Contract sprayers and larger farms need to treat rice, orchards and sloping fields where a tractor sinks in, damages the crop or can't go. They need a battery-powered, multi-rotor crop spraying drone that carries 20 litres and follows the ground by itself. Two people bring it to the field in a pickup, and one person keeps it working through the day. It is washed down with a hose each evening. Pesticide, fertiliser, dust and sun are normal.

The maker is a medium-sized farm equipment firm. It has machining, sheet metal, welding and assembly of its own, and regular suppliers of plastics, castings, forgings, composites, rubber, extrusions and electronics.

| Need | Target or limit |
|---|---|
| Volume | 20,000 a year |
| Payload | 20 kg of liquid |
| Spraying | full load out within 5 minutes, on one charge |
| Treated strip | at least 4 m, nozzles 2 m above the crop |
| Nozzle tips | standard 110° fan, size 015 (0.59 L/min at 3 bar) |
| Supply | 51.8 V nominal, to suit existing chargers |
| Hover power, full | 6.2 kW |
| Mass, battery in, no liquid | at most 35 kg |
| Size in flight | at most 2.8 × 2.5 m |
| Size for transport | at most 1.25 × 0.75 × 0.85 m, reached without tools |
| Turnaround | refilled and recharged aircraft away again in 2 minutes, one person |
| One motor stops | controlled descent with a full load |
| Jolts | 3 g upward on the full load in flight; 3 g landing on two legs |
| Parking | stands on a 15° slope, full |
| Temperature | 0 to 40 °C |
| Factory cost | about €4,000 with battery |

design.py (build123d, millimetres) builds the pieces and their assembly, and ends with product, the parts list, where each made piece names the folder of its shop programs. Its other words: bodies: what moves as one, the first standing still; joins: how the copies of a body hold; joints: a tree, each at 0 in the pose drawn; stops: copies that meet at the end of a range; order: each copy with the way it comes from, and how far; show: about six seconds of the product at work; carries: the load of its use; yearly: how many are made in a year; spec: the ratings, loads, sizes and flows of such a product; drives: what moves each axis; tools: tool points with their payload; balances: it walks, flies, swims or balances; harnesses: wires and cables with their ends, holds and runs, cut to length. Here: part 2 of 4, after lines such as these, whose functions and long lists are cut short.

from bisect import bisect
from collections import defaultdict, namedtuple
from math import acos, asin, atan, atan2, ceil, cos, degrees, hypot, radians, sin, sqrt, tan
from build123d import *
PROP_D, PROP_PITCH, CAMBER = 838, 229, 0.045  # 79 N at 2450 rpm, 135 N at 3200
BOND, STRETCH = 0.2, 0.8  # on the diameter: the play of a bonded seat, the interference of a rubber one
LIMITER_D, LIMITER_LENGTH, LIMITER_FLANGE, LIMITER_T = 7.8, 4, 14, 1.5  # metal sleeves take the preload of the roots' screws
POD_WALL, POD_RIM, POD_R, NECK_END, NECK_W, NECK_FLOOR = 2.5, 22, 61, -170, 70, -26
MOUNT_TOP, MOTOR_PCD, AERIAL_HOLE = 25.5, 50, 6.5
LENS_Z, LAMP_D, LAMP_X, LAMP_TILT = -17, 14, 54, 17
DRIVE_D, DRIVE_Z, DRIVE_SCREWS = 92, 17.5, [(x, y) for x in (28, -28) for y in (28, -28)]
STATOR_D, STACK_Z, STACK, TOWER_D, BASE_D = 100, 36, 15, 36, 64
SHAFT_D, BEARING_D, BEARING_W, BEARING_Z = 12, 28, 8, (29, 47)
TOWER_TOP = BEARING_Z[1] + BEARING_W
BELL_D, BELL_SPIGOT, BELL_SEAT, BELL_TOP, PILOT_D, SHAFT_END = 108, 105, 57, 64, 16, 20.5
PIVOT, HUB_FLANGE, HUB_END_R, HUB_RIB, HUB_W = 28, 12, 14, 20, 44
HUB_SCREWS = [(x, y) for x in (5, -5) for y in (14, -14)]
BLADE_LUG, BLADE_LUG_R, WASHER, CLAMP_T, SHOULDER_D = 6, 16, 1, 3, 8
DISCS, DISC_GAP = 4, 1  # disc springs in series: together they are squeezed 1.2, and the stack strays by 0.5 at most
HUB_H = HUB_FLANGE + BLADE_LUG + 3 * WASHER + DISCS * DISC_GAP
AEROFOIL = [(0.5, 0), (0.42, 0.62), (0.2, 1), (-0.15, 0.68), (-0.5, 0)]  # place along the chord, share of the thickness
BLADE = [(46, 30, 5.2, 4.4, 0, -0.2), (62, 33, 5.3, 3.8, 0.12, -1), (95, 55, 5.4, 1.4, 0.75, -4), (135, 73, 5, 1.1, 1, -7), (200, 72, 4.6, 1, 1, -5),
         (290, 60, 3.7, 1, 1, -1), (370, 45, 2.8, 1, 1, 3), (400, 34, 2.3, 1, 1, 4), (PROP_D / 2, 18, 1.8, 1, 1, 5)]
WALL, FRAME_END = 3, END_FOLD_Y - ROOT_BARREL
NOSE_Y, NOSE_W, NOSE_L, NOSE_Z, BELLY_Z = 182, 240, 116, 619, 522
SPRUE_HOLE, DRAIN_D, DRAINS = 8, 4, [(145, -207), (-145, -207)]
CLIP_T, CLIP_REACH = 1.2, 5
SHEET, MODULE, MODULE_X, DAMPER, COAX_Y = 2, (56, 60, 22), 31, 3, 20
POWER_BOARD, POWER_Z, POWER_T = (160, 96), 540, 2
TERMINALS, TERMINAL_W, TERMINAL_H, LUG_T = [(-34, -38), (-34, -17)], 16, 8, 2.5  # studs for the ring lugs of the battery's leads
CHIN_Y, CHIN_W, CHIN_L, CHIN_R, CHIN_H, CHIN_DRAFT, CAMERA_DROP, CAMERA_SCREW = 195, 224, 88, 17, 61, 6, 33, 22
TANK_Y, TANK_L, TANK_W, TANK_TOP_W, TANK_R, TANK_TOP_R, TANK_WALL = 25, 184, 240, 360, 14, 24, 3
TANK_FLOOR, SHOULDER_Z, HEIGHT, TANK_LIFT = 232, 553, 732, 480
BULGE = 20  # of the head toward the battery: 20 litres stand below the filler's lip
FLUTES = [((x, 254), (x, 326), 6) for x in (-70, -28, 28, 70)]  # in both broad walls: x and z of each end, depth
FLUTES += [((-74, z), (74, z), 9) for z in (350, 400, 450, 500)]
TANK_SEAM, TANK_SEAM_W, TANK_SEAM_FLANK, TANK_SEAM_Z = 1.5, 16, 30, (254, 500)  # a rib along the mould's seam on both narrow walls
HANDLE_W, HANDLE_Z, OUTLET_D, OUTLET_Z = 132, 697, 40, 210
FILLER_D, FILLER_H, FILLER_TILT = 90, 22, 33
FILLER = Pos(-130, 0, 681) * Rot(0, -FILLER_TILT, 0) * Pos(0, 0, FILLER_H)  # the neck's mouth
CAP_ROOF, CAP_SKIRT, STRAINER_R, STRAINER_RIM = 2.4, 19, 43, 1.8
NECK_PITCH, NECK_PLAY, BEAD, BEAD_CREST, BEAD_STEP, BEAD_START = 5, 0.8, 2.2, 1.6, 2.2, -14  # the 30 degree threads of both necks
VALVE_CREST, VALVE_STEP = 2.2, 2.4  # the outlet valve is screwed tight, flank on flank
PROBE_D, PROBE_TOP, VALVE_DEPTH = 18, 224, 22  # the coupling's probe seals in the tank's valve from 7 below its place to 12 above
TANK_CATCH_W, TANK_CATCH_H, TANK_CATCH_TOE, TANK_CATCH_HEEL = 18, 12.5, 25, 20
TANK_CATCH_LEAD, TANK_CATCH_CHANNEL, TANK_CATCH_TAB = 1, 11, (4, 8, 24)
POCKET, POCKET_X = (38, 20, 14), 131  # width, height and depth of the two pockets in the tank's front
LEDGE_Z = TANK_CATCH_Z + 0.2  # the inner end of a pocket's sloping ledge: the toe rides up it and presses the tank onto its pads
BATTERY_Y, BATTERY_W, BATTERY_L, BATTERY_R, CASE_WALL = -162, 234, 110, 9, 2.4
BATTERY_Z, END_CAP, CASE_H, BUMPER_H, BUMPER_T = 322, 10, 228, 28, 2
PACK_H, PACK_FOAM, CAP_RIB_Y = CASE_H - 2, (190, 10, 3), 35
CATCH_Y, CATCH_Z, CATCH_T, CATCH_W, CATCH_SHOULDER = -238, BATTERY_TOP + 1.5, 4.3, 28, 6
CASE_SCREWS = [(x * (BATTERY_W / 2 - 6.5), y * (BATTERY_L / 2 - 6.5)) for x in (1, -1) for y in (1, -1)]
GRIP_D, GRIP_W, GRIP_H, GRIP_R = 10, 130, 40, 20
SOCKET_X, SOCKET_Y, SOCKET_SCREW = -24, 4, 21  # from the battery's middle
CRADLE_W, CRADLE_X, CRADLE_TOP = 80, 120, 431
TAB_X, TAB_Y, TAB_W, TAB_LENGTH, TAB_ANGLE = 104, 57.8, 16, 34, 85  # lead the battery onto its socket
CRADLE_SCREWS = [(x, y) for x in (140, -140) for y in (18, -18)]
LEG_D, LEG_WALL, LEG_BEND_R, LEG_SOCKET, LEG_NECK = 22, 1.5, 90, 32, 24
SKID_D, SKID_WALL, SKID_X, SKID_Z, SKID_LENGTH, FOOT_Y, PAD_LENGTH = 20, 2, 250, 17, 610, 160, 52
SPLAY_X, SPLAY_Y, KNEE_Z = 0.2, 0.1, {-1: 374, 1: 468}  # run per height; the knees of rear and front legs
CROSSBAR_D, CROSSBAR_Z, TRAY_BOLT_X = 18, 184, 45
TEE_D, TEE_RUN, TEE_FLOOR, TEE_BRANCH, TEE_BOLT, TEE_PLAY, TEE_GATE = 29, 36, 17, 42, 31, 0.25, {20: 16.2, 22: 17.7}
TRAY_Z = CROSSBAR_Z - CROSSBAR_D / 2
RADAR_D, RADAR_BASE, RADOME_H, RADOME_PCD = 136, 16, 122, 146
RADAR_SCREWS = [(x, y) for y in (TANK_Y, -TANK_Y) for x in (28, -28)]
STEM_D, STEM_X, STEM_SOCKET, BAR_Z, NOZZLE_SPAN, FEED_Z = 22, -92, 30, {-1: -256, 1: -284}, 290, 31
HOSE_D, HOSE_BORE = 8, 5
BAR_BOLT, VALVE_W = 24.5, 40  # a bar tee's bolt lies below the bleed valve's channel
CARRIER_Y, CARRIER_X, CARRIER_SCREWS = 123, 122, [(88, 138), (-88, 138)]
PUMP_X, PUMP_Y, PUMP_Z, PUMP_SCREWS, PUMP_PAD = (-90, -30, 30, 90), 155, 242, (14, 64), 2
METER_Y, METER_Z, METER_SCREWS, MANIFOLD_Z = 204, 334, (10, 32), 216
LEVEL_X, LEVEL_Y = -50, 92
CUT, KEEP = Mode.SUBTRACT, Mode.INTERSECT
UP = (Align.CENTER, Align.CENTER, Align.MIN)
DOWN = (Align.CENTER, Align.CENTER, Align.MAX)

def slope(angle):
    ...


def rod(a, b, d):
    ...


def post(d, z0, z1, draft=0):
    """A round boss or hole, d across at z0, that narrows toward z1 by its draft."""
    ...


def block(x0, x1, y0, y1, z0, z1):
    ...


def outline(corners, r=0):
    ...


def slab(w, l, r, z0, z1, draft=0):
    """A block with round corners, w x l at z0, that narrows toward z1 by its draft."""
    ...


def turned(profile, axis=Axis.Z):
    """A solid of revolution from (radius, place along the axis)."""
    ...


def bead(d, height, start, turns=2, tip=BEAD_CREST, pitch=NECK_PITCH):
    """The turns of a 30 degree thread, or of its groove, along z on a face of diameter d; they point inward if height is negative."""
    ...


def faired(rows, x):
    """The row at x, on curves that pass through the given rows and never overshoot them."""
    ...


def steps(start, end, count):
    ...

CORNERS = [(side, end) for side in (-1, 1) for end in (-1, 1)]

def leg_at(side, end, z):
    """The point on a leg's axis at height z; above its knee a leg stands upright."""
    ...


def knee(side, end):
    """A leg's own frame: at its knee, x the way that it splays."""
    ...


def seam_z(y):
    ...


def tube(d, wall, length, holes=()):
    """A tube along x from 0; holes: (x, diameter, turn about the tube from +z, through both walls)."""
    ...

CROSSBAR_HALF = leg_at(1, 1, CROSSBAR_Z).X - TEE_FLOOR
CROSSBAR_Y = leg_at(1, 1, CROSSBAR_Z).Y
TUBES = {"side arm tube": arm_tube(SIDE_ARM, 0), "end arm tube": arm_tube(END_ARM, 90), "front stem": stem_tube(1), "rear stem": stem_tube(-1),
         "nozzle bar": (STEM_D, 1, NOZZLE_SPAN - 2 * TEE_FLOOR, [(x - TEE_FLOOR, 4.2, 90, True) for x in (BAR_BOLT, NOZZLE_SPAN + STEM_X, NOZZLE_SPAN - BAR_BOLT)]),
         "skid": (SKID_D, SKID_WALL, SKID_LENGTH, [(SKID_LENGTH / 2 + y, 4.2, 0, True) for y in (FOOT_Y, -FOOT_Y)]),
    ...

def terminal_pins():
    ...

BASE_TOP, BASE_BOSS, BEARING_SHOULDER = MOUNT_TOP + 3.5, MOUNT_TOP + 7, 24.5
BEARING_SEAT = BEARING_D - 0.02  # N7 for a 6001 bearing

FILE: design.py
def make_motor_base(cast=False):
    """cast: before machining, with stock and draft on the seats."""
    r, seat, low, high = TOWER_D / 2 - 0.02, BEARING_SEAT / 2, BEARING_Z[0] + BEARING_W, BEARING_Z[1]
    flange = [(BASE_D / 2, MOUNT_TOP), (BASE_D / 2 - 0.2, BASE_TOP), (20, BASE_TOP), (19.7, STACK_Z)]
    if cast:
        profile = [(BASE_D / 2 + 0.03, MOUNT_TOP - 0.5), *flange, (19.68, STACK_Z + 0.5), (r + 0.8, STACK_Z + 0.5), (r + 0.4, TOWER_TOP + 0.5), (seat - 0.4, TOWER_TOP + 0.5),
                   (seat - 0.8, high + 0.5), (11.9, high + 0.5), (11.6, (low + high) / 2), (11.9, low - 0.5), (seat - 0.9, low - 0.5), (seat - 0.35, MOUNT_TOP - 0.5)]
    else:
        profile = [*flange, (r, STACK_Z), (r, TOWER_TOP - 0.5), (r - 0.5, TOWER_TOP), (seat + 0.4, TOWER_TOP), (seat, TOWER_TOP - 0.4), (seat, high), (BEARING_SHOULDER / 2, high),
                   (BEARING_SHOULDER / 2, low), (seat, low), (seat, MOUNT_TOP + 0.4), (seat + 0.4, MOUNT_TOP)]
    with BuildPart() as base:
        add(turned(profile))
        with PolarLocations(MOTOR_PCD / 2, 4, 45):
            add(post(8, BASE_BOSS, BASE_TOP, -3))
            with Locations((-4.5, 0)):
                add(slab(4, 4, 0, BASE_BOSS - 0.5, BASE_TOP, -3))
            if not cast:
                add(post(4, MOUNT_TOP, BASE_BOSS), mode=CUT)
    return base.part


BELL_CROWN = [(BELL_D / 2, BELL_SEAT), (BELL_D / 2 - 0.1, BELL_SEAT + 2), (BELL_D / 2 - 2, BELL_SEAT + 3.5), (24, BELL_TOP - 0.8)]
BELL_UNDER = [(20, BELL_SEAT), (21, BELL_SEAT + 3.4), (49.3, BELL_SEAT + 1), (49.6, BELL_SEAT - 4)]


def bell_vents():
    return [slab(18, 13, 4, BELL_SEAT - 1, BELL_TOP + 1, 3).moved(Rot(0, 0, turn) * Pos(37, 0)) for turn in range(0, 360, 36)]


def make_motor_bell(cast=False):
    """cast: before machining, with stock and draft on the seats."""
    r, spigot, low = SHAFT_D / 2, BELL_SPIGOT / 2 - 0.03, BELL_SEAT - 4
    if cast:
        profile = [(BELL_D / 2 + 0.02, BELL_SEAT - 0.5), *BELL_CROWN, (22.7, BELL_TOP + 0.5), (r - 0.9, BELL_TOP + 0.5), (r - 0.4, TOWER_TOP - 0.5), (7.75, TOWER_TOP - 0.5), (9, BELL_SEAT),
                   *BELL_UNDER, (spigot + 0.35, low), (spigot + 0.55, BELL_SEAT - 0.5)]
    else:
        profile = [*BELL_CROWN, (23.2, BELL_TOP), (r, BELL_TOP), (r, TOWER_TOP), (8, TOWER_TOP), (9, BELL_SEAT), *BELL_UNDER, (spigot - 0.5, low), (spigot, low + 0.5), (spigot, BELL_SEAT)]
    with BuildPart() as bell:
        add(turned(profile))
        add(bell_vents(), mode=CUT)
        if not cast:
            with Locations(HUB_SCREWS):
                add(post(4, BELL_SEAT, BELL_TOP), mode=CUT)
    return bell.part


SHAFT_PROFILE = [(4.3, SHAFT_END), (5, SHAFT_END + 0.7), (5, BEARING_Z[0] - 0.5), (4.3, BEARING_Z[0] - 0.5), (4.3, BEARING_Z[0] + 1), (SHAFT_D / 2 - 0.3, BEARING_Z[0] + 1),
                 (SHAFT_D / 2, BEARING_Z[0] + 1.5), (SHAFT_D / 2, TOWER_TOP), (SHAFT_D / 2 + 0.02, TOWER_TOP + 0.5), (SHAFT_D / 2 + 0.02, BELL_TOP),
                 (PILOT_D / 2 - 0.03, BELL_TOP), (PILOT_D / 2 - 0.03, BELL_TOP + 3)]


def make_motor_shaft():
    """Pressed into the bell; its head centres the hub, and a self-locking M10 x 0.75 nut holds it against lift."""
    with BuildPart() as shaft:
        add(turned([(0, SHAFT_END), *SHAFT_PROFILE, (0, BELL_TOP + 3)]))
    return shaft.part


def ring(outer, inner, height):
    with BuildPart() as piece:
        Cylinder(outer / 2, height, align=UP)
        Cylinder(inner / 2, height, align=UP, mode=CUT)
    return piece.part


SPACER = (16, 12.5, BEARING_Z[1] - BEARING_Z[0] - BEARING_W)


def make_bearing_spacer():
    return ring(*SPACER)


def hub_tangent():
    """Where the hub's flank, from the corner of its rib, meets the round end."""
    dx, dy = HUB_RIB / 2 - PIVOT, HUB_W / 2
    angle = atan2(dy, dx) - acos(HUB_END_R / hypot(dx, dy))
    return PIVOT + HUB_END_R * cos(angle), HUB_END_R * sin(angle)


def hub_outline():
    x, y = hub_tangent()
    with BuildSketch() as plan:
        with BuildLine():
            for s in (1, -1):
                Polyline((-x, s * y), (-HUB_RIB / 2, s * HUB_W / 2), (HUB_RIB / 2, s * HUB_W / 2), (x, s * y))
                ThreePointArc((s * x, y), (s * (PIVOT + HUB_END_R), 0), (s * x, -y))
        make_face()
    return plan.sketch


def make_propeller_hub():
    with BuildPart() as hub:
        extrude(hub_outline(), HUB_FLANGE, dir=(0, 0, 1))
        Box(HUB_RIB, HUB_W, HUB_H, align=UP)  # the rib is the blades' stop
        Cylinder(PILOT_D / 2, HUB_H, align=UP, mode=CUT)
        with Locations(HUB_SCREWS):
            Cylinder(2.25, HUB_H, align=UP, mode=CUT)
        with GridLocations(2 * PIVOT, 0, 2, 1):  # M6
            Cylinder(3, HUB_FLANGE, align=UP, mode=CUT)
    return hub.part


def make_blade_clamp():
    with BuildPart() as clamp:
        extrude(hub_outline(), CLAMP_T, dir=(0, 0, 1))
        with Locations(HUB_SCREWS):
            Cylinder(2.25, CLAMP_T, align=UP, mode=CUT)
        with GridLocations(2 * PIVOT, 0, 2, 1):
            Cylinder(SHOULDER_D / 2 + 0.1, CLAMP_T, align=UP, mode=CUT)
    return clamp.part


def blade_stations(hand):
    """Along a blade from its pivot: x, the chord's reach in y and z toward the leading edge, height, camber, thickness and edge."""
    for radius in steps(BLADE[0][0], BLADE[-1][0], 22):
        chord, thick, edge, share, z = faired(BLADE, radius)
        pitch = share * atan(PROP_PITCH / (radians(360) * radius))
        yield radius - PIVOT, hand * chord * cos(pitch), chord * sin(pitch), z, share * CAMBER * chord, thick, edge


def blade(hand):
    """hand 1 turns anticlockwise, seen from above."""
    sections = []
    for x, dy, dz, z, camber, thick, edge in blade_stations(hand):
        middle = [(Vector(x, u * dy, z + u * dz + camber * (1 - 4 * u * u)), v * (thick - edge)) for u, v in AEROFOIL]
        back = [p + (0, 0, edge / 2 + 0.8 * swell) for p, swell in middle]
        face = [p - (0, 0, edge / 2 + 0.2 * swell) for p, swell in reversed(middle)]
        sections.append(Wire([Edge.make_spline(back, parameters=[0, 1, 3, 6, 9]), Edge.make_line(back[-1], face[0]),
                              Edge.make_spline(face, parameters=[0, 3, 6, 8, 9]), Edge.make_line(face[-1], back[0])]))
    with BuildPart() as piece:
        with BuildSketch() as lug:
            Circle(BLADE_LUG_R)
            Rectangle(24, 2 * BLADE_LUG_R, align=(Align.MIN, Align.CENTER))
            split(bisect_by=Plane.YZ.offset(0.3 - BLADE_LUG_R))  # a flat for the gate
        extrude(lug.sketch, BLADE_LUG / 2, taper=1)
        mirror(about=Plane.XY)
        add(Solid.make_loft(sections))
        Cylinder(SHOULDER_D / 2 + 0.1, BLADE_LUG, mode=CUT)
    return piece.part


def make_ccw_blade():
    return blade(1)


def make_cw_blade():
    return blade(-1)


# Landing gear

LEG_LEAN = degrees(atan(hypot(SPLAY_X, SPLAY_Y)))
LEG_BEND = LEG_BEND_R * slope(LEG_LEAN / 2)  # from the knee to each end of the bend
# bore of the run, bore of the branch, angle between them, the place of the branch's bolt, and the width that it grips; the run's bolt is in the middle
TEES = {"skid tee": (SKID_D, LEG_D, degrees(acos(SPLAY_Y / hypot(1, SPLAY_X, SPLAY_Y))), TEE_BOLT, 28.5),
        "crossbar tee": (LEG_D, CROSSBAR_D, degrees(acos(SPLAY_X / hypot(1, SPLAY_X, SPLAY_Y))), TEE_BOLT, 24.5),
        "bar tee": (STEM_D, STEM_D, 90, BAR_BOLT, 26.2)}
RUN_GRIP = TEE_D + 0.5


def leg_slant(end):
    return (KNEE_Z[end] - SKID_Z) / cos(radians(LEG_LEAN)) - TEE_FLOOR


def leg_up(side, end):
    return (leg_at(side, end, CROSSBAR_Z) - leg_at(side, end, SKID_Z)).normalized()


def tee_place(at, run, branch):
    normal = Vector(run).cross(Vector(branch))
    return Location(Plane(at, x_dir=Vector(branch).cross(normal), z_dir=normal))


def leg_bolts(side, end):
    """The bolts that locate frame, crossbar tee and skid tee on a leg, each along its z."""
    up = leg_up(side, end)
    return [knee(side, end) * Pos(0, 0, LEG_NECK + 12) * Rot(0, 90, 0), tee_place(leg_at(side, end, CROSSBAR_Z), up, X * end),
            tee_place(leg_at(side, end, SKID_Z) + up * TEE_BOLT, Y * side, up)]


def leg_holes(side, end):
    return [knee(side, end).inverse() * place for place in leg_bolts(side, end)]


def leg(side, end):
    """Left and right legs are bent alike; their holes are mirrored."""
    way, top = Vector(sin(radians(LEG_LEAN)), 0, -cos(radians(LEG_LEAN))), LEG_NECK + LEG_SOCKET
    with BuildPart() as piece:
        with BuildLine():
            Line((0, 0, top), (0, 0, LEG_BEND))
            TangentArc((0, 0, LEG_BEND), way * LEG_BEND, tangent=(0, 0, -1))
            Line(way * LEG_BEND, way * leg_slant(end))
        with BuildSketch(Plane.XY.offset(top)):
            Circle(LEG_D / 2)
            Circle(LEG_D / 2 - LEG_WALL, mode=CUT)
        sweep()
        with Locations(leg_holes(side, end)):
            Cylinder(2.1, 2 * LEG_D, mode=CUT)
    return piece.part


def make_front_leg():
    return leg(1, 1)


def make_rear_leg():
    return leg(1, -1)


def make_left_front_leg():
    return leg(-1, 1)


def make_left_rear_leg():
    return leg(-1, -1)


def tee_run(angle):
    return Rot(0, 0, 90 - angle) * Rot(0, 90, 0)


def tee_cores(run, branch, angle):
    """The cores of a tee, toward +x, -x and +y. A slanted run is cored smaller, and drilled."""
    shift = TEE_RUN / 4 * slope(90 - angle)
    d = run + BOND if angle == 90 else run - 2 * shift - 0.9
    core = turned([(0, 0), (d / 2, 0), (d / 2 + 90 * slope(0.5), 90), (0, 90)], Axis.X)
    halves = [core.moved(Rot(0, 0, turn) * Pos(0, shift)) for turn in (0, 180)]
    seat = post(branch + BOND, TEE_FLOOR, 90, -0.5) + post(branch - 2, TEE_FLOOR, 6, 1)
    return [*halves, seat.moved(Rot(-90, 0, 0)) - post(run + 5, -TEE_RUN, TEE_RUN).moved(tee_run(angle))]


def tee(run, branch, angle, bolt, grip, drilled=True):
    """The branch lies along y, the run in the plane of x and y."""
    with BuildPart() as piece:
        with Locations(tee_run(angle)):
            add(turned([(0, -TEE_RUN / 2 - 2), (TEE_D / 2, 1 - TEE_RUN / 2), (TEE_D / 2, TEE_RUN / 2 - 1), (0, TEE_RUN / 2 + 2)]))
        with Locations(Rot(0, 0, 90) * Rot(0, 90, 0)):
            add(turned([(0, 0), (branch / 2 + 2.8, 0), (branch / 2 + 2.8, TEE_BRANCH - 1), (0, TEE_BRANCH + 2)]))
        add([post(10, s * RUN_GRIP / 2, 0, -2) for s in (1, -1)])
        if angle == 90:  # spot faces, which the bleed valve's collar passes
            add([post(8.4, s * grip / 2, s * TEE_D, -3).moved(Pos(0, bolt)) for s in (1, -1)], mode=CUT)
        else:
            add([post(10, s * grip / 2, 0, -2).moved(Pos(0, bolt)) for s in (1, -1)])
            with Locations((0, 2.5 - TEE_GATE[run])):  # the pad of the gate
                add([slab(9, 5, 0, 0, s * 1.6, 1) for s in (1, -1)])
        if drilled:
            with Locations((0, 0), (0, bolt)):
                Cylinder(2.1, 2 * TEE_D, mode=CUT)
        add(tee_cores(run, branch, angle), mode=CUT)
        if drilled and angle != 90:
            add(post(run + TEE_PLAY, -TEE_RUN, TEE_RUN).moved(tee_run(angle)), mode=CUT)
    return piece.part


def make_skid_tee(drilled=True):
    return tee(*TEES["skid tee"], drilled)


def make_crossbar_tee(drilled=True):
    return tee(*TEES["crossbar tee"], drilled)


def make_bar_tee(drilled=True):
    return tee(*TEES["bar tee"], drilled)


def make_skid_pad():
    r = (SKID_D - STRETCH) / 2
    with BuildPart() as piece:
        add(turned([(0, 0), (r, 0), (r, 1 - PAD_LENGTH), (r + 1, -PAD_LENGTH), (13, -PAD_LENGTH), (SKID_Z, 10 - PAD_LENGTH), (SKID_Z, 5), (0, 5)]))
        fillet(piece.edges().filter_by(GeomType.CIRCLE).sort_by(Axis.Z)[-1], 8)
    return piece.part


def radome_body(inset):
    with BuildPart() as body:
        add(post(RADAR_D - 2 * inset, 0, inset - RADOME_H, 1.5))
        fillet(body.edges().filter_by(GeomType.CIRCLE).sort_by(Axis.Z)[0], 8 - inset)
    return body.part


def make_radome():
    with BuildPart() as dome:
        add(radome_body(0))
        with PolarLocations(RADOME_PCD / 2, 4, 45):
            with Locations((-3, 0)):
                add(slab(15, 10, 4, 0, -3, 2))
            add(post(3.4, 0, -3), mode=CUT)
        add(radome_body(2), mode=CUT)
    return dome.part


# Sheet metal: bends have an inner radius of one thickness

def folded(points, width, plane):
    """A strip along its middle line in a plane, half its width to each side."""
    with BuildPart() as strip:
        with BuildSketch(plane):
            with BuildLine():
                FilletPolyline(points, radius=1.5 * SHEET)
            trace(line_width=SHEET)
        extrude(amount=width / 2, both=True)
    return strip.part


CRADLE_EDGE, SOCKET, SOCKET_WINDOW = 151, (26, 48), (25, 47, 4)


def make_battery_cradle():
    """Its floor's top is z = 0."""
    x, top = CRADLE_X + SHEET / 2, CRADLE_TOP - BATTERY_Z - SHEET / 2
    y, z = TAB_Y + TAB_LENGTH * cos(radians(TAB_ANGLE)), TAB_LENGTH * sin(radians(TAB_ANGLE)) - SHEET / 2
    tabs = folded([(-y, z), (-TAB_Y, -SHEET / 2), (TAB_Y, -SHEET / 2), (y, z)], TAB_W, Plane.YZ)
    with BuildPart() as cradle:
        add(folded([(-CRADLE_EDGE, top), (-x, top), (-x, -SHEET / 2), (x, -SHEET / 2), (x, top), (CRADLE_EDGE, top)], CRADLE_W, Plane.XZ))
        with GridLocations(2 * TAB_X, 0, 2, 1):
            add(tabs)
        with Locations(CRADLE_SCREWS):
            add(post(4.5, top - 5, top + 5), mode=CUT)
        with Locations((SOCKET_X, SOCKET_Y)):
            add(slab(*SOCKET_WINDOW, 1, -5), mode=CUT)
            with GridLocations(2 * SOCKET_SCREW, 0, 2, 1):
                add(post(4.5, 1, -5), mode=CUT)
    return cradle.part


TRAY_W, TRAY_L, TRAY_LIP, TRAY_TAB = 144, 240, 14, 116


def make_radar_tray():
    """Its floor's top is z = 0."""
    x = (TRAY_W - SHEET) / 2
    with BuildPart() as tray:
        add(folded([(-x, TRAY_LIP), (-x, -SHEET / 2), (x, -SHEET / 2), (x, TRAY_LIP)], TRAY_L, Plane.XZ))
        add(slab(TRAY_TAB, 2 * (CROSSBAR_Y + 10), 5, 0, -SHEET))
        with GridLocations(2 * TRAY_BOLT_X, 2 * CROSSBAR_Y, 2, 2):
            Hole(2.25, SHEET)
        with Locations(RADAR_SCREWS):
            Hole(2.25, SHEET)
        with Locations((LEVEL_X, LEVEL_Y)), GridLocations(0, 18, 1, 2):
            Hole(1.7, SHEET)
    return tray.part


CARRIER_LOW, CARRIER_LIP, CARRIER_TAB = CROSSBAR_Z + CROSSBAR_D / 2, (30, 24), 200
CHEEK = [(0, 250), (102, 300), (102, 380), (18, 445), (0, 445)]  # depth from the plate's back, height
SUCTION_WINDOW = (36, 26, 216)  # width, height, z


def make_pump_carrier():
    """The plate's back is y = 0."""
    x, y, low, high = CARRIER_X + SHEET / 2, SHEET / 2, CARRIER_LOW + SHEET / 2, BELLY_Z - SHEET / 2
    with BuildPart() as carrier:
        add(folded([(-x, 110), (-x, y), (x, y), (x, 110)], 2 * BELLY_Z, Plane.XY))
        with BuildSketch(Plane.YZ):
            Polygon(CHEEK[0], (CHEEK[3][0], CHEEK[0][1]), *CHEEK[1:], align=None)
        extrude(amount=2 * CARRIER_X, both=True, mode=KEEP)
        add(folded([(CARRIER_LIP[0], low), (y, low), (y, high), (CARRIER_LIP[1], high)], CARRIER_TAB, Plane.YZ))
        with BuildSketch(Plane.XZ):
            with Locations([(px, PUMP_Z + z) for px in PUMP_X for z in PUMP_SCREWS]):
                Circle(2.25)
            with Locations((0, SUCTION_WINDOW[2])):
                RectangleRounded(*SUCTION_WINDOW[:2], 8)
            with Locations((0, 410)), GridLocations(60, 0, 3, 1):
                RectangleRounded(34, 140, 10)
        extrude(amount=-SHEET, mode=CUT)
        add([rod((-130, METER_Y - CARRIER_Y, METER_Z + z), (130, METER_Y - CARRIER_Y, METER_Z + z), 4.5) for z in METER_SCREWS], mode=CUT)
        with Locations([(sx, sy - CARRIER_Y, high) for sx, sy in CARRIER_SCREWS]):
            Cylinder(2.25, 2 * SHEET, mode=CUT)
        with Locations([(s * TRAY_BOLT_X, CROSSBAR_Y - CARRIER_Y, low) for s in (1, -1)]):  # for clinch nuts M4
            Cylinder(2.7, 2 * SHEET, mode=CUT)
    return carrier.part


# Tank

def pillow(faces, r, inset):
    """The room behind the given planes (a point, the outward normal), with every edge rounded."""
    core = block(-300, 300, -300, 300, 0, 900)
    for point, normal in faces:
        normal = Vector(normal).normalized()
        core = core.split(Plane(Vector(point) - normal * r, z_dir=normal), Keep.BOTTOM)
    return core.offset_3d([], r - inset, kind=Kind.ARC)


def flute(start, end, depth, side, inset):
    """A round-ended groove that stiffens the tank's front (1) or rear (-1) wall."""
    a, b = (Vector(x, side * (TANK_L / 2 + 12 - depth), z) for x, z in (start, end))
    groove = post(28 + 2 * inset, -inset, (b - a).length + inset)
    return groove.fillet(13 + inset, groove.edges().filter_by(GeomType.CIRCLE)).moved(Location(Plane(a, x_dir=(0, side, 0), z_dir=b - a)))


def blend(body, shape, mode, r, inset):
    """Adds or cuts a shape, and rounds the edge where it meets the body to r on the skin."""
    skin, tool = Shell(body.faces()), Compound(shape.faces())
    add(shape, mode=mode)
    fillet([edge for edge in body.edges() if all(faces.distance_to(edge @ 0.5) < 0.01 for faces in (tool, skin))], r - inset if mode == CUT else r + inset)


def tank_body(inset, past=0):
    """The tank as a solid, inset from its skin, with its necks longer by past. Its mould parts at y = 0."""
    d, half, both = slope(1.5), TANK_L / 2, (1, -1)
    facet = FILLER * Pos(0, 0, -FILLER_H)
    climb = (seam_z(TANK_Y + 10) - seam_z(TANK_Y)) / 10
    well = [*(((s * TANK_W / 2, 0, 0), (s, t * d, 0)) for s in both for t in both), *(((0, t * (half - 2), 0), (0, t, 0)) for t in both),
            *(((0, 0, TANK_FLOOR), (0, t * d, -1)) for t in both), ((0, 0, 650), (0, 0, 1))]
    head = [*(((s * TANK_TOP_W / 2, 0, 0), (s, t * d, 0)) for s in both for t in both), ((0, half, 0), (0, 1, 0)), ((0, -half - BULGE, 0), (0, -1, 0)),
            *(((0, 0, HEIGHT), (0, t * d, 1)) for t in both), *(((0, t * half, 684), (0, t, 0.62)) for t in both),
            *((facet.position, (-sin(radians(FILLER_TILT)), t * d, cos(radians(FILLER_TILT)))) for t in both),
            *(((TANK_TOP_W / 2, 0, 660), (0.8, t * d, 0.6)) for t in both), ((0, 0, SHOULDER_Z), (0, -d, -1)), ((0, 0, SHOULDER_Z), (0, climb, -1))]
    hand_room = slab(HANDLE_W + 22 + 2 * inset, 96 + 2 * inset, 16 + inset, 20 - inset, 100, -3)
    hand_room = hand_room.fillet(2 + inset, hand_room.edges().group_by(Axis.Z)[0])
    sides = {t: Pos(0, 0, HANDLE_Z) * Rot(t * 90, 0, 0) for t in both}
    slot = [slab(HANDLE_W + 2 * inset, 18 + 2 * inset, 8 + inset, 0, 30, -3).moved(at) for at in sides.values()]
    pocket = slab(POCKET[0] + 2 * inset, POCKET[1] + 2 * inset, 6 + inset, -POCKET[2] - inset, 10, -3)
    pocket = pocket.fillet(2 + inset, pocket.edges().group_by(Axis.Z)[0])
    sump = post(64 - 1.4 * inset, TANK_FLOOR - 7 + inset, TANK_FLOOR + 10, -20)
    low, high = TANK_SEAM_Z
    less = inset * slope(TANK_SEAM_FLANK / 2)
    seam = slab(high - low - 2 * less, TANK_SEAM_W - 2 * less, TANK_SEAM_W / 2 - 1 - less, -1, TANK_SEAM, 90 - TANK_SEAM_FLANK)
    with BuildPart() as body:
        add(pillow(well, TANK_R, inset))
        add([seam.moved(Pos(s * (TANK_W / 2 - inset), 0, (low + high) / 2) * Rot(0, s * 90, 0)) for s in both])
        blend(body, Compound([flute(*sizes, t, inset) for sizes in FLUTES for t in both]), CUT, 5, inset)
        for shape in (pillow(head, TANK_TOP_R, inset), post(FILLER_D - 2 * inset, past, -FILLER_H - 14).moved(FILLER),
                      sump.fillet(5 - inset, sump.edges().group_by(Axis.Z)[0]), post(OUTLET_D - 2 * inset, OUTLET_Z - past, TANK_FLOOR)):
            blend(body, shape, Mode.ADD, 1.5, inset)
        for shape in (*(hand_room.moved(at * Pos(0, t * 28)) for t, at in sides.items()), slot[0] + slot[1]):  # room for the hand, and the handle's slot
            blend(body, shape, CUT, 5, inset)
        for s in both:
            blend(body, pocket.moved(Pos(s * POCKET_X, half, LEDGE_Z + POCKET[1] / 2) * Rot(-90, 0, 0)), CUT, 5, inset)
        if not inset:
            add([turn.moved(FILLER) for turn in bead(FILLER_D, BEAD, BEAD_START)] + bead(OUTLET_D, BEAD, OUTLET_Z + 2, 1.5))
    return body.part


def make_tank():
    with BuildPart() as tank:
        add(tank_body(0))
        add(tank_body(TANK_WALL, 1), mode=CUT)
    return tank.part


def make_tank_catch():
    """A turn button: its toe points to -y, into the tank's pocket, and its heel bears on the pedestal and carries the finger tab."""
    length = TANK_CATCH_TOE + TANK_CATCH_HEEL
    channel = slab(TANK_CATCH_CHANNEL, 2 * length, 0, CATCH_T, TANK_CATCH_H + 1, -2)
    with BuildPart() as catch:
        with Locations((0, TANK_CATCH_HEEL - length / 2)):
            add(slab(TANK_CATCH_W, length, 8, TANK_CATCH_LEAD, TANK_CATCH_H, 2))
            add(slab(TANK_CATCH_W, length, 8, TANK_CATCH_LEAD, 0, 45))  # leads the toe over the ledge
            add(channel.fillet(1, channel.edges().group_by(Axis.Z)[0]), mode=CUT)
        with Locations((0, TANK_CATCH_HEEL - TANK_CATCH_TAB[1] / 2 - 0.5)):
            add(slab(*TANK_CATCH_TAB[:2], 1.5, CATCH_T, CATCH_T + TANK_CATCH_TAB[2], 1))
        Cylinder(2.6, CATCH_T, align=UP, mode=CUT)
    return catch.part


CAP_BORE, CAP_GROOVE, CAP_RELIEF, GASKET_SEAT = FILLER_D + 2 * BEAD + NECK_PLAY, 2.2, (-7, 0.6), 91.7
GROOVE_START = BEAD_START - BEAD_STEP - 1.5 * NECK_PITCH


def make_filler_cap(threaded=True):
    """The neck's mouth is z = 0."""
    r, seat, top, (low, high) = CAP_BORE / 2, GASKET_SEAT / 2, CAP_ROOF + 3, CAP_RELIEF
    with BuildPart() as cap:
        add(turned([(6, CAP_ROOF), (seat, CAP_ROOF), (seat, high), (r + 0.1, high), (r + 0.1, low), (r - BEAD, low), (r - BEAD, -CAP_SKIRT), (r + 8, -CAP_SKIRT),
                    (r + 7.9, 2.5 - CAP_SKIRT), (r + 2.8, 2.5 - CAP_SKIRT), (r + 2.4, top - 1.5), (r + 0.9, top), (6, top)]))
        with PolarLocations(r + 4.5, 18):  # grip ribs
            add(slab(6, 3, 0, 2 - CAP_SKIRT, top - 2, 1.5))
        if threaded:
            for turn in bead(CAP_BORE - 2 * BEAD, BEAD, GROOVE_START, 4, CAP_GROOVE):
                add(turn, mode=CUT)
        else:
            add(turned([(r + 1, CAP_ROOF), (r - BEAD - 0.5, CAP_ROOF), (r - BEAD - 0.15, -CAP_SKIRT), (r + 1, -CAP_SKIRT)]))
    return cap.part


def make_strainer():
    r = STRAINER_R
    with BuildPart() as basket:
        add(turned([(0, -56), (34, -56), (r - 1.7, 0), (r, 0), (r, STRAINER_RIM), (r - 3.1, STRAINER_RIM), (32.5, -54.4), (0, -54.4)]))
        with BuildSketch(Plane.XY.offset(-57)):
            for radius, count in ((12, 10), (24, 24)):
                with PolarLocations(radius, count):
                    Rectangle(9, 1.5)
        extrude(amount=4, mode=CUT)
    return basket.part


GASKET = (GASKET_SEAT + STRETCH, 2 * STRAINER_R + 0.6, 3)  # seals on the neck's rim, round the strainer


def make_cap_gasket():
    return ring(*GASKET)


def make_front_stem():
    return tube(*TUBES["front stem"])


def make_rear_stem():
    return tube(*TUBES["rear stem"])

def make_nozzle_bar():
    return tube(*TUBES["nozzle bar"])


def make_skid():
    return tube(*TUBES["skid"])


def make_crossbar():
    return tube(*TUBES["crossbar"])


def make_long_nozzle_hose():
    return tube(*TUBES["long nozzle hose"])


def make_short_nozzle_hose():
    return tube(*TUBES["short nozzle hose"])


def make_pump_hose():
    return tube(*TUBES["pump hose"])


# Battery

def make_battery_case():
    with BuildPart() as case:
        with BuildSketch():
            RectangleRounded(BATTERY_W, BATTERY_L, BATTERY_R)
            RectangleRounded(BATTERY_W - 2 * CASE_WALL, BATTERY_L - 2 * CASE_WALL, BATTERY_R - CASE_WALL, mode=CUT)
            with Locations(CASE_SCREWS):  # screw ports
                Circle(4.4)
                Circle(1.7, mode=CUT)
        extrude(amount=CASE_H)
    return case.part


def end_cap_body(inset, dimples=()):
    with BuildPart() as body:
        add(slab(BATTERY_W - 2 * inset, BATTERY_L - 2 * inset, BATTERY_R - inset, 0, END_CAP - inset, 3))
        fillet(body.edges().group_by(Axis.Z)[-1], 4 - inset)
        with Locations([(x + (10 if x > 0 else -10), y + (10 if y > 0 else -10)) for x, y in CASE_SCREWS]):
            add(slab(30 + 2 * inset, 30 + 2 * inset, 5 + inset, WALL - inset, END_CAP + 1, -3), mode=CUT)
        for at in dimples:
            add(post(10 + 2 * inset, END_CAP - 3 - inset, END_CAP + 1, -3).moved(Pos(at)), mode=CUT)
    return body.part


def end_cap(dimples=()):
    """Lid or base, its rim on z = 0; the ribs hold the cell pack, those of the lid through foam."""
    with BuildPart() as cap:
        add(end_cap_body(0, dimples))
        add(end_cap_body(WALL, dimples), mode=CUT)
        with Locations(CASE_SCREWS):
            add(post(4.6, 0, WALL), mode=CUT)
        with GridLocations(0, 2 * CAP_RIB_Y, 1, 2):
            add(slab(PACK_FOAM[0], 1.8, 0, 0, END_CAP - 2, -1))
    return cap.part


def make_battery_lid():
    with BuildPart() as lid:
        add(end_cap())
        with GridLocations(GRIP_W, 0, 2, 1):
            add(post(5.5, 0, END_CAP), mode=CUT)
        with Locations((0, -22)):  # button and charge lamps
            add(slab(61, 15, 4, 0, END_CAP + 1, 1), mode=CUT)
    return lid.part


BASE_DIMPLES = [(SOCKET_X + s * SOCKET_SCREW, -SOCKET_Y, 0) for s in (1, -1)]


def make_battery_base():
    with BuildPart() as base:
        add(end_cap(BASE_DIMPLES))
        with Locations((SOCKET_X, -SOCKET_Y)):
            add(slab(SOCKET[0] - 3, SOCKET[1] - 3, 3, 0, END_CAP + 1, 1), mode=CUT)
    return base.part


def make_battery_bumper():
    """Its origin is the middle of the case's corner radius."""
    with BuildPart() as bumper:
        with BuildSketch():
            with Locations((BATTERY_R - 50, BATTERY_R - 50)):
                RectangleRounded(100 + 2 * BUMPER_T, 100 + 2 * BUMPER_T, BATTERY_R + BUMPER_T)
                RectangleRounded(100, 100, BATTERY_R, mode=CUT)
            Rectangle(24, 24, mode=KEEP)
        extrude(amount=BUMPER_H)
    return bumper.part


def make_battery_handle():
    with BuildPart() as handle:
        with BuildLine(Plane.XZ):
            FilletPolyline((-GRIP_W / 2, 0), (-GRIP_W / 2, GRIP_H), (GRIP_W / 2, GRIP_H), (GRIP_W / 2, 0), radius=GRIP_R)
        with BuildSketch(), Locations((-GRIP_W / 2, 0)):
            Circle(GRIP_D / 2)
        sweep()
        with GridLocations(GRIP_W, 0, 2, 1):  # M5
            Cylinder(2.5, 10, align=UP, mode=CUT)
    return handle.part


def make_battery_catch():
    """A turn button that lies over the battery's lid."""
    with BuildPart() as catch:
        with Locations((0, 14)):
            add(slab(CATCH_W, 46, 8, 0, CATCH_T, 2))
            with GridLocations(CATCH_W - 7, 0, 2, 1):
                add(slab(3, 38, 1, CATCH_T, CATCH_T + 8, 2))
        Cylinder(2.6, CATCH_T, align=UP, mode=CUT)
    return catch.part


# Bought parts

HEADS = {"ISO4762": {3: (5.5, 3), 4: (7, 4), 5: (8.5, 5)}, "ISO7380": {3: (5.7, 1.65), 4: (7.6, 2.2), 5: (9.5, 2.75)}, "TAPPING": {2.9: (5.5, 2.4), 4.2: (8, 3.5)}}
SCREWS = {**{f"Cap screw M{d}x{length}": ("ISO4762", d, length) for d, length in ((3, 6), (3, 8), (4, 10), (4, 14), (4, 50), (5, 10), (5, 12))},
          **{f"Button screw M4x{length}": ("ISO7380", 4, length) for length in (8, 10, 25, 30, 35)},
          "Cover screw": ("TAPPING", 2.9, 9.5), "Frame screw": ("TAPPING", 4.2, 13)}


def hexagon(across, z0, z1):
    r = across / sqrt(3)
    return Solid.extrude(Face(outline([(r * cos(radians(a)), r * sin(radians(a)), z0) for a in range(0, 360, 60)])), (0, 0, z1 - z0))


def screw(name):
    kind, d, length = SCREWS[name]
    head, high = HEADS[kind][d]
    tip = [(0.1 * d, -length), (d / 2, 0.8 * d - length)] if kind == "TAPPING" else [(0.38 * d, -length), (d / 2, 0.12 * d - length)]
    edge, crown = {"ISO4762": (0.9, 0.45), "ISO7380": (0.25, 0.24), "TAPPING": (0.58, 0.33)}[kind]
    with BuildPart() as piece:
        add(turned([(0, -length), *tip, (d / 2, 0), (head / 2, 0), (head / 2, edge * high), (crown * head, high), (0, high)]))
        add(hexagon(0.6 * d, 0.4 * high, high), mode=CUT)
    return piece.part


def nut(d, across, high, collar=0):
    with BuildPart() as piece:
        add(hexagon(across, 0, high))
        if collar:
            add(post(across - 0.4, high, high + collar, 15))
        add(post(d, 0, high + collar), mode=CUT)
    return piece.part


def pin(d, z0, z1, socket=0):
    with BuildPart() as piece:
        add(post(d, z0, z1))
        chamfer(piece.edges().filter_by(GeomType.CIRCLE), 0.5)
        if socket:
            add(hexagon(socket, z1 - 2, z1), mode=CUT)
    return piece.part


def shoulder_screw(d, length, thread, tail, head, high):
    with BuildPart() as piece:
        add([post(head, 0, high), post(d, 0, -length), post(thread, -length, -length - tail)])
        add(hexagon(d / 2, high / 2, high), mode=CUT)
    return piece.part


def make_clinch_nut():
    with BuildPart() as piece:
        add(turned([(2, -0.9), (2.7, -0.9), (2.7, 0), (3.95, 0), (3.95, 2), (2, 2)]))
    return piece.part


def make_root_limiter():
    with BuildPart() as piece:
        add([post(LIMITER_D, 0, -LIMITER_LENGTH), post(LIMITER_FLANGE, 0, LIMITER_T)])
        add(post(5.3, LIMITER_T, -LIMITER_LENGTH), mode=CUT)
    return piece.part


def make_power_terminal():
    with BuildPart() as terminal:
        add([slab(TERMINAL_W, TERMINAL_W, 0, 0, TERMINAL_H), post(6, TERMINAL_H, TERMINAL_H + 11)])
        with Locations(terminal_pins()):
            Box(1, 1, POWER_T + 1.5, align=DOWN)
    return terminal.part


def make_catch_insert():
    with BuildPart() as insert:
        Cylinder(2.5, 8, align=DOWN)
        Hole(2)
    return insert.part


def o_ring(bore):
    with BuildPart() as seal:
        Torus(bore / 2 + 1, 1)
    return seal.part


def make_shaft_nut():
    with BuildPart() as piece:
        add(turned([(5, 0), (7.5, 0), (9, 1), (9, 5), (7.5, 5), (7.5, 7.6), (5, 7.6)]))
        with PolarLocations(9, 4):  # for a pin socket
            Box(2.8, 3, 5, align=UP, mode=CUT)
    return piece.part


def make_disc_spring():
    with BuildPart() as spring:
        add(turned([(4.1, DISC_GAP - 0.6), (9.6, 0), (10, 0), (10, 0.6), (4.5, DISC_GAP), (4.1, DISC_GAP)]))
    return spring.part


def make_ear_clamp():
    """It lies about the x axis."""
    r = HOSE_D / 2 - 0.1
    with BuildPart() as clamp:
        with BuildSketch(Plane.YZ):
            Circle(r + 0.5)
            with Locations((0, r + 1.2)):
                RectangleRounded(3.6, 2.4, 0.8)
            Circle(r, mode=CUT)
        extrude(amount=2.5, both=True)
    return clamp.part


def barb(root, out):
    """A barbed spigot for the delivery hose."""
    r = HOSE_BORE / 2
    return turned([(0, 0), (r + 0.2, 0), (r + 0.2, 8), (r + 0.5, 8), (r - 0.1, 12), (0, 12)]).moved(Location(Plane(root, z_dir=out)))


def make_motor_stator():
    with BuildPart() as stator:
        with BuildSketch(Plane.XY.offset(STACK_Z)):
            Circle(STATOR_D / 2)
            with PolarLocations(44, 24, 7.5):
                Rectangle(16, 2.4, mode=CUT)
            with PolarLocations(27, 6, 30):
                Circle(5, mode=CUT)
            Circle(TOWER_D / 2, mode=CUT)
        extrude(amount=STACK)
        with Locations((0, 0, STACK_Z + STACK / 2)), PolarLocations(42, 24):  # coils
            Box(11, 6.6, STACK + 6)
    return stator.part


def make_magnet_ring():
    with BuildPart() as rotor:
        add(post(BELL_D, BASE_TOP, BELL_SEAT))
        add(post(BELL_SPIGOT, BASE_TOP, BELL_SEAT), mode=CUT)
        with Locations((0, 0, STACK_Z + STACK / 2)), PolarLocations(STATOR_D / 2 + 1.7, 28):
            Box(2.4, 9.5, STACK)
    return rotor.part


def socket(w, h, at, out, depth=4, row=None):
    """The pocket that a plug goes into."""
    return slab(w, h, 0, 0.01, -depth).moved(Location(Plane(at, x_dir=row, z_dir=out)))


def round_socket(at, out):
    """The socket of a sealed M8 plug."""
    return post(8.4, 0.01, -7.2).moved(Location(Plane(at, z_dir=out)))


def module(way, pins):
    """A sealed, finned case with its sockets toward x = way."""
    w, l, h = MODULE
    with BuildPart() as case:
        add(slab(w, l, 4, 0, h))
        with Locations((0, 0, h)), GridLocations(0, 7, 1, 7):
            Box(w - 12, 3.5, 5, mode=CUT)
        add([socket(1.6 + 1.25 * n, 4.6, (way * w / 2, y, 11), (way, 0, 0), row=(0, 1, 0)) for n, y in zip(pins, (-7, 7))], mode=CUT)  # JST GH
        add([rod((way * w / 2, y, 11), (way * (w / 2 - 4), y, 11), 8.4) for y in (COAX_Y, -COAX_Y)], mode=CUT)  # SMA
    return case.part


def make_satellite_antenna():
    with BuildPart() as antenna:
        add(post(30, 0, 52, 1.5))
        fillet(antenna.edges().filter_by(GeomType.CIRCLE).sort_by(Axis.Z)[-1], 7)
        add(post(10, 0, -10))
    return antenna.part


def make_link_antenna():
    with BuildPart() as antenna:
        add(turned([(0, 7), (3, 7), (3, 0), (7, 0), (7, -14), (5.5, -18), (5, -92), (3, -95), (0, -95)]))
    return antenna.part


def make_camera():
    with BuildPart() as camera:
        add(slab(120, 32, 15, 0, 24))
        add(post(20, 24, 29))
        add(post(12, 27.5, 29), mode=CUT)
        with GridLocations(84, 0, 2, 1):  # lamps
            add(post(22, 24, 19, 35), mode=CUT)
        with GridLocations(2 * CAMERA_SCREW, 0, 2, 1):
            add(post(3, 0, 8), mode=CUT)
        add(socket(11.6, 4.6, (0, 0, 0), (0, 0, -1), row=(1, 0, 0)), mode=CUT)
    return camera.part


def grommet(hole, bore, wall, lip=2):
    """The wall's underside is z = 0."""
    r = hole / 2
    with BuildPart() as piece:
        add(turned([(bore / 2, -1.5), (r + lip, -1.5), (r + lip, 0), (r, 0), (r, wall), (r + lip, wall), (r + lip, wall + 1.5), (bore / 2, wall + 1.5)]))
    return piece.part


def make_drain_valve():
    """A duckbill that lets water out and none in. The wall's underside is z = 0."""
    r = DRAIN_D / 2 + 0.1
    with BuildPart() as valve:
        add(turned([(0.2, -4), (0.8, -4), (r, -1), (4, -1), (4, 0), (r, 0), (r, POD_WALL), (r + 0.7, POD_WALL), (r - 0.3, POD_WALL + 1), (1, POD_WALL + 1), (1, -1)]))
    return valve.part


def make_blanking_plug():
    """The wall's underside is z = 0."""
    r = AERIAL_HOLE / 2 + 0.1
    with BuildPart() as plug:
        add(turned([(0, -1.5), (r + 2, -1.5), (r + 2, 0), (r, 0), (r, POD_WALL), (r + 0.5, POD_WALL), (r - 0.3, POD_WALL + 1.2), (r - 1.6, POD_WALL + 1.2), (r - 1.6, 0), (0, 0)]))
    return plug.part


def make_arm_lamp():
    with BuildPart() as lamp:
        add([post(LAMP_D - 0.1, -1, -3.8), post(LAMP_D + 4, -3.8, -9)])
    return lamp.part


def clip_eye(bore):
    return 0, -bore / 2 - CLIP_REACH, bore / 2 + CLIP_T


def p_clip(bore):
    with BuildPart() as clip:
        with BuildSketch(Plane.YZ):
            with Locations((4, 0)):
                Rectangle(bore / 2 + CLIP_REACH + 4, 2 * CLIP_T, align=(Align.MAX, Align.MIN))
            with Locations(clip_eye(bore)[1:]):
                Circle(bore / 2 + CLIP_T)
                Circle(bore / 2, mode=CUT)
        extrude(amount=4.5, both=True)
        add(post(3.2, 0, 2 * CLIP_T), mode=CUT)
    return clip.part


def make_radar_base():
    """Its top is z = 0."""
    r = RADAR_D / 2
    with BuildPart() as base:
        add(turned([(0, 0), (r, 0), (r, -RADAR_BASE), (r - 2.3, -RADAR_BASE), (r - 2.3, -RADAR_BASE - 1.6), (r - 3.65, -RADAR_BASE - 1.6), (r - 3.65, -RADAR_BASE - 4.4),
                    (r - 2.3, -RADAR_BASE - 4.4), (r - 2.8, -RADAR_BASE - 6), (22, -RADAR_BASE - 6), (22, -38), (6, -38), (6, -18), (0, -18)]))
        with PolarLocations(RADOME_PCD / 2, 4, 45):
            with Locations((-3, 0)):
                add(slab(15, 10, 4, 8 - RADAR_BASE, -RADAR_BASE))
            add(post(3, 8 - RADAR_BASE, -RADAR_BASE), mode=CUT)
        with Locations(RADAR_SCREWS):
            Hole(2, 10)
        add(round_socket((r, 0, -9), (1, 0, 0)), mode=CUT)
    return base.part


def make_radar_antenna():
    with BuildPart() as antenna:
        add([post(11.94, -18.1, -38.1), post(44, -38.1, -44), block(-54, 54, -6, 6, -126, -44)])
    return antenna.part


PUMP_H, PUMP_BACK = 78, CARRIER_Y + SHEET + PUMP_PAD - PUMP_Y
PUMP_OUT = METER_Y - PUMP_Y


def make_pump():
    with BuildPart() as pump:
        add(slab(52, 50, 8, 0, 28))  # valve head
        add(slab(46, 46, 10, 28, PUMP_H))  # crankcase
        add(block(-23, 23, PUMP_BACK, -12, 4, PUMP_H))
        add(post(10, 0, -16))
        add([rod((0, 20, 14), (0, PUMP_OUT, 14), 11), rod((0, PUMP_OUT, 6), (0, PUMP_OUT, 32), 13), barb((0, PUMP_OUT, 32), (0, 0, 1))])
        add([post(6, -16, 18), rod((0, 0, 14), (0, PUMP_OUT, 14), 3), rod((0, PUMP_OUT, 11), (0, PUMP_OUT, 44), 3.6)], mode=CUT)
        add(post(8, PUMP_H, PUMP_H - 24), mode=CUT)
        add([rod((0, PUMP_BACK, z), (0, PUMP_BACK + 8, z), 4) for z in PUMP_SCREWS], mode=CUT)
        add(round_socket((17, -22, PUMP_H), (0, 0, 1)), mode=CUT)
    return pump.part


def make_pump_rotor():
    with BuildPart() as rotor:
        add(turned([(0, -23.9), (3.97, -23.9), (3.97, 0.1), (17, 0.1), (17, 22), (14, 25), (0, 25)]))
        with Locations((0, 0, 25)), PolarLocations(9, 5):
            Hole(2.5, 3)
    return rotor.part


METER_H = 42


def make_flow_meter():
    with BuildPart() as meter:
        add(slab(2 * CARRIER_X, 26, 4, 0, METER_H))
        with Locations([(x, 0) for x in PUMP_X]):
            add([barb((0, 0, 0), (0, 0, -1)), post(14, METER_H, METER_H + 10)])
            add(post(3.6, -12, METER_H + 10), mode=CUT)
        add([rod((s * CARRIER_X, 0, z), (s * (CARRIER_X - 8), 0, z), 4) for s in (1, -1) for z in METER_SCREWS], mode=CUT)
        add(round_socket((0, 0, METER_H), (0, 0, 1)), mode=CUT)
    return meter.part


def make_suction_manifold():
    with BuildPart() as manifold:
        add([rod((-102, 0, 0), (102, 0, 0), 19), rod((0, 0, 0), (0, -22, 0), 18)])
        with Locations([(x, 0) for x in PUMP_X]):
            add(post(16, 0, PUMP_Z - MANIFOLD_Z))
            add([post(10, 10, 30), post(7, 0, 10)], mode=CUT)
        add([rod((-96, 0, 0), (96, 0, 0), 11), rod((0, 0, 0), (0, -22, 0), 8)], mode=CUT)
    return manifold.part


COUPLING_H, COUPLING_OUT = 22, (0, 30, 13)


def make_tank_coupling():
    r, tip = PROBE_D / 2 - 0.05, PROBE_TOP - TRAY_Z  # the probe's tip lifts the poppet of the tank's valve
    with BuildPart() as coupling:
        add([slab(70, 24, 8, 0, 2), turned([(0, 0), (18, 0), (18, COUPLING_H), (r, COUPLING_H), (r, tip - 1), (r - 1, tip), (0, tip)]), rod((0, 0, COUPLING_OUT[2]), COUPLING_OUT, 17)])
        add([post(12, 5, tip), rod((0, 0, COUPLING_OUT[2]), COUPLING_OUT, 8)], mode=CUT)
        with Locations([(x, 0) for x, _ in RADAR_SCREWS[:2]]):
            add(post(4.5, 0, 2), mode=CUT)
    return coupling.part


def make_outlet_valve():
    """The outlet's mouth is z = 0."""
    r, bore = (OUTLET_D + NECK_PLAY) / 2 + BEAD, PROBE_D / 2
    with BuildPart() as valve:
        add(turned([(bore, -2), (bore + 4, -6), (r + 3, -6), (r + 3, 13.6), (r, 13.6), (r, 0), (14, 0), (14, VALVE_DEPTH), (bore, VALVE_DEPTH)]))
        add(bead(2 * r, -BEAD, 2 + VALVE_STEP, 1.5, VALVE_CREST))
    return valve.part


def make_cap_vent():
    with BuildPart() as vent:
        add(turned([(0, 0), (4.8, 0), (4.8, -6), (5.7, -6), (6.4, -3.1), (5.95, -3.1), (5.95, 0), (9, 0), (8, 3), (0, 3)]))
    return vent.part


def make_level_sensor():
    with BuildPart() as sensor:
        add(slab(16, 28, 3, 0, TANK_FLOOR - TRAY_Z - 1))
        with GridLocations(0, 18, 1, 2):
            add(post(3, 0, 8), mode=CUT)
    return sensor.part


def make_nozzle_body():
    r = STEM_D / 2
    with BuildPart() as nozzle:
        add(turned([(0, -28), (9, -28), (9, -18), (r, -18), (r, TEE_RUN / 2 - 0.2), (14, TEE_RUN / 2 - 0.2), (14, 22), (10, 23), (10, FEED_Z + 7), (0, FEED_Z + 9)]))
        add([rod((0, 0, FEED_Z), (16, 0, FEED_Z), 11), barb((16, 0, FEED_Z), (1, 0, 0))])
        add([post(6, -28, FEED_Z + 3), rod((0, 0, FEED_Z), (28, 0, FEED_Z), 3.6)], mode=CUT)
        add([rod((0, s * r, 0), (0, s * (r - 6), 0), 4) for s in (1, -1)], mode=CUT)
    return nozzle.part


def make_fan_tip():
    with BuildPart() as tip, Locations(Rot(0, 0, 100)):  # the slot lies 10 degrees off the bar, so that its two fans pass each other
        add(turned([(0, -40), (3, -40), (5, -37), (5, -33), (12, -33), (13, -31), (13, -19), (9, -19), (9, -28), (2, -28), (0.6, -38.5), (0, -38.5)]))
        with Locations((0, 0, -25)), PolarLocations(15, 2, 80):  # wings of the bayonet cap, which lie along the bar
            Box(6, 3, 11)
        add(block(-0.4, 0.4, -5, 5, -41, -38), mode=CUT)
    return tip.part


VALVE_IN = (-24, 0, 24)


def make_bleed_valve():
    with BuildPart() as valve:
        with Locations((-6, 0)):
            add(slab(52, VALVE_W, 13, -11, 11))
        add([barb((-32, 0, 0), (-1, 0, 0)), barb((20, 0, 0), (1, 0, 0)), rod((VALVE_IN[0], 0, 0), VALVE_IN, 14), rod((-13, 0, 0), (-13, 28, 0), 12)])
        add([rod((-44, 0, 0), (-17, 0, 0), 3.6), rod((17, 0, 0), (32, 0, 0), 3.6), rod((VALVE_IN[0], 0, -2.5), VALVE_IN, 4.5)], mode=CUT)
        add(turned([(16, -3), (18.5, -3), (18.5, 3), (16, 3)]), mode=CUT)
        add([post(STEM_D + 5.6 + BOND, -11, 11), rod((0, -VALVE_W, BAR_BOLT - FEED_Z), (0, VALVE_W, BAR_BOLT - FEED_Z), 4.2)], mode=CUT)
    return valve.part


PACK_Z = BATTERY_Z + END_CAP


def make_cell_pack():
    with BuildPart() as pack:
        add(slab(BATTERY_W - 2 * CASE_WALL - 0.6, BATTERY_L - 2 * CASE_WALL - 0.6, 0, 0, PACK_H))
        chamfer(pack.edges().filter_by(Axis.Z), 16)
        with Locations((SOCKET_X, SOCKET_Y)):  # blade plug
            add(slab(SOCKET[0] - 6, SOCKET[1] - 6, 2, 0, -END_CAP - 14))
        with Locations((0, -22)):  # button and charge lamps
            add(slab(60, 14, 3.6, PACK_H, CASE_H + END_CAP))
            with Locations((20, 0)):
                add(post(10, CASE_H, CASE_H + END_CAP + 1))
            with Locations((-10, 0, CASE_H + END_CAP)), GridLocations(8, 0, 4, 1):
                Hole(2, 0.6)
    return pack.part


SOCKET_H = 50


def make_battery_socket():
    with BuildPart() as piece:
        add([slab(*SOCKET, 4, 0, -SOCKET_H), slab(2 * SOCKET_SCREW + 12, 14, 5, 0, -8)])
        add([slab(SOCKET[0] - 5.8, SOCKET[1] - 5.8, 2, 0, -13), slab(SOCKET[0] - 2, SOCKET[1] - 2, 3.9, 0, -3, 40)], mode=CUT)
        with GridLocations(2 * SOCKET_SCREW, 0, 2, 1):
            Hole(2, 8)
    return piece.part


# Where each copy stands, on which body, and how it comes there

PLACES, BODIES, HOLDS, JOINS, JOINTS, STOPS, DRIVES = defaultdict(list), defaultdict(list, frame=[]), {}, [], [], [], []
X, Y, Z = Vector(1, 0, 0), Vector(0, 1, 0), Vector(0, 0, 1)
FLIP = Rot(180, 0, 0)


def point(place, *local):
    return [round(v, 4) for v in (place * Pos(*local or (0, 0, 0))).position]


def way(place, local=Z):
    return [round(v, 6) for v in (place * Pos(local)).position - place.position]


def copy(name, place, body="frame"):
    PLACES[name].append(place)
    BODIES[body].append(last(name))
    return last(name)


def last(name):
    return f"{name}-{len(PLACES[name])}"


def put(name, place, body="frame", come=Z, travel=60, join=()):
    """The step that fits a copy, which comes along one of its own axes. join: the kind, then the copies."""
    made = copy(name, place, body)
    JOINS.extend([made, other, join[0]] for other in join[1:])
    return {"put": [made], "from": way(place, come), "travel": travel}


def screws(name, places, body="frame"):
    return {"put": [copy(name, place, body) for place in places], "from": way(places[0]), "travel": 70}


def bolt(name, place, grip, body="frame"):
    """A bolt with its lock nut, about the middle of what they hold."""
    return [put(name, place * Pos(0, 0, grip / 2), body, travel=40), put("Lock nut M4", place * FLIP * Pos(0, 0, grip / 2), body, travel=10)]


def group(name, inside, come, travel):
    return [{"group": name, "steps": inside}, {"put": ["@" + name], "from": list(come), "travel": travel}]


def joint(name, kind, on, place, axis=Z, **more):
    JOINTS.append({"name": name, "type": kind, "on": on, "moves": name, "at": point(place), "axis": way(place, axis), **more})


def stop(name, at, *between):
    STOPS.append({"joint": name, "at": at, "between": between})


def drive(name, by, rated, peak, rpm):
    DRIVES.append({"joint": name, "by": [last(piece) for piece in by], "rated": rated, "peak": peak, "speed": 6 * rpm})


def leg_name(side, end):
    return f"{'left ' if side < 0 else ''}{'front' if end > 0 else 'rear'} leg".capitalize()


def landing_gear():
    order, sides = [], []
    for side in (-1, 1):
        frame = [put("Skid", tee_place((side * SKID_X, -SKID_LENGTH / 2, SKID_Z), Y, (-side * SPLAY_X, 0, 1)))]
        for end in (-1, 1):
            name, up, (_, high, low) = leg_name(side, end), leg_up(side, end), leg_bolts(side, end)
            foot = tee_place(leg_at(side, end, SKID_Z), Y * -end, up)
            frame += group(name.lower(), [
                put(name, knee(side, end)),
                {**put("Crossbar tee", tee_place(high.position, up, X * -side), travel=200), "from": list(-up)}, *bolt("Button screw M4x35", high, RUN_GRIP),
                {**put("Skid tee", foot), "from": list(-up)}, *bolt("Button screw M4x35", low, TEES["skid tee"][-1])], Y * end, 200)
            frame += bolt("Button screw M4x35", tee_place(foot.position, Y * side, up), RUN_GRIP)
            frame.append(put("Skid pad", Pos(side * SKID_X, end * SKID_LENGTH / 2, SKID_Z) * Rot(-90 * end, 0, 0), join=("press", last("Skid"))))
        sides.append(frame)
    order += sides[0]
    order += [{**put("Crossbar", Rot(0, 0, 0 if end < 0 else 180) * Pos(-CROSSBAR_HALF, -CROSSBAR_Y, CROSSBAR_Z)), "from": [1, 0, 0]} for end in (-1, 1)]
    order += group("right leg frame", sides[1], X, 60)
    for side, end in CORNERS:
        order += bolt("Button screw M4x30", tee_place(leg_at(side, end, CROSSBAR_Z) - X * side * TEE_BOLT, X * -end, (0, -end * SPLAY_Y, 1)), TEES["crossbar tee"][-1])
    order.append(put("Lower frame shell", Pos(), travel=200))
    for corner in CORNERS:
        order += bolt("Button screw M4x35", leg_bolts(*corner)[0], TEE_D + 0.35)
    return order


def bearing(place, rotor, come):
    rings = [copy("Bearing outer ring", place, rotor.replace("rotor", "arm")), copy("Bearing inner ring", place, rotor)]
    JOINS.append([rings[0], last("Motor base"), "press"])
    return {"put": rings, "from": list(come), "travel": 40}


def drive_place(arm):
    return arm.fold * Pos(arm.length, 0, DRIVE_Z) * FLIP
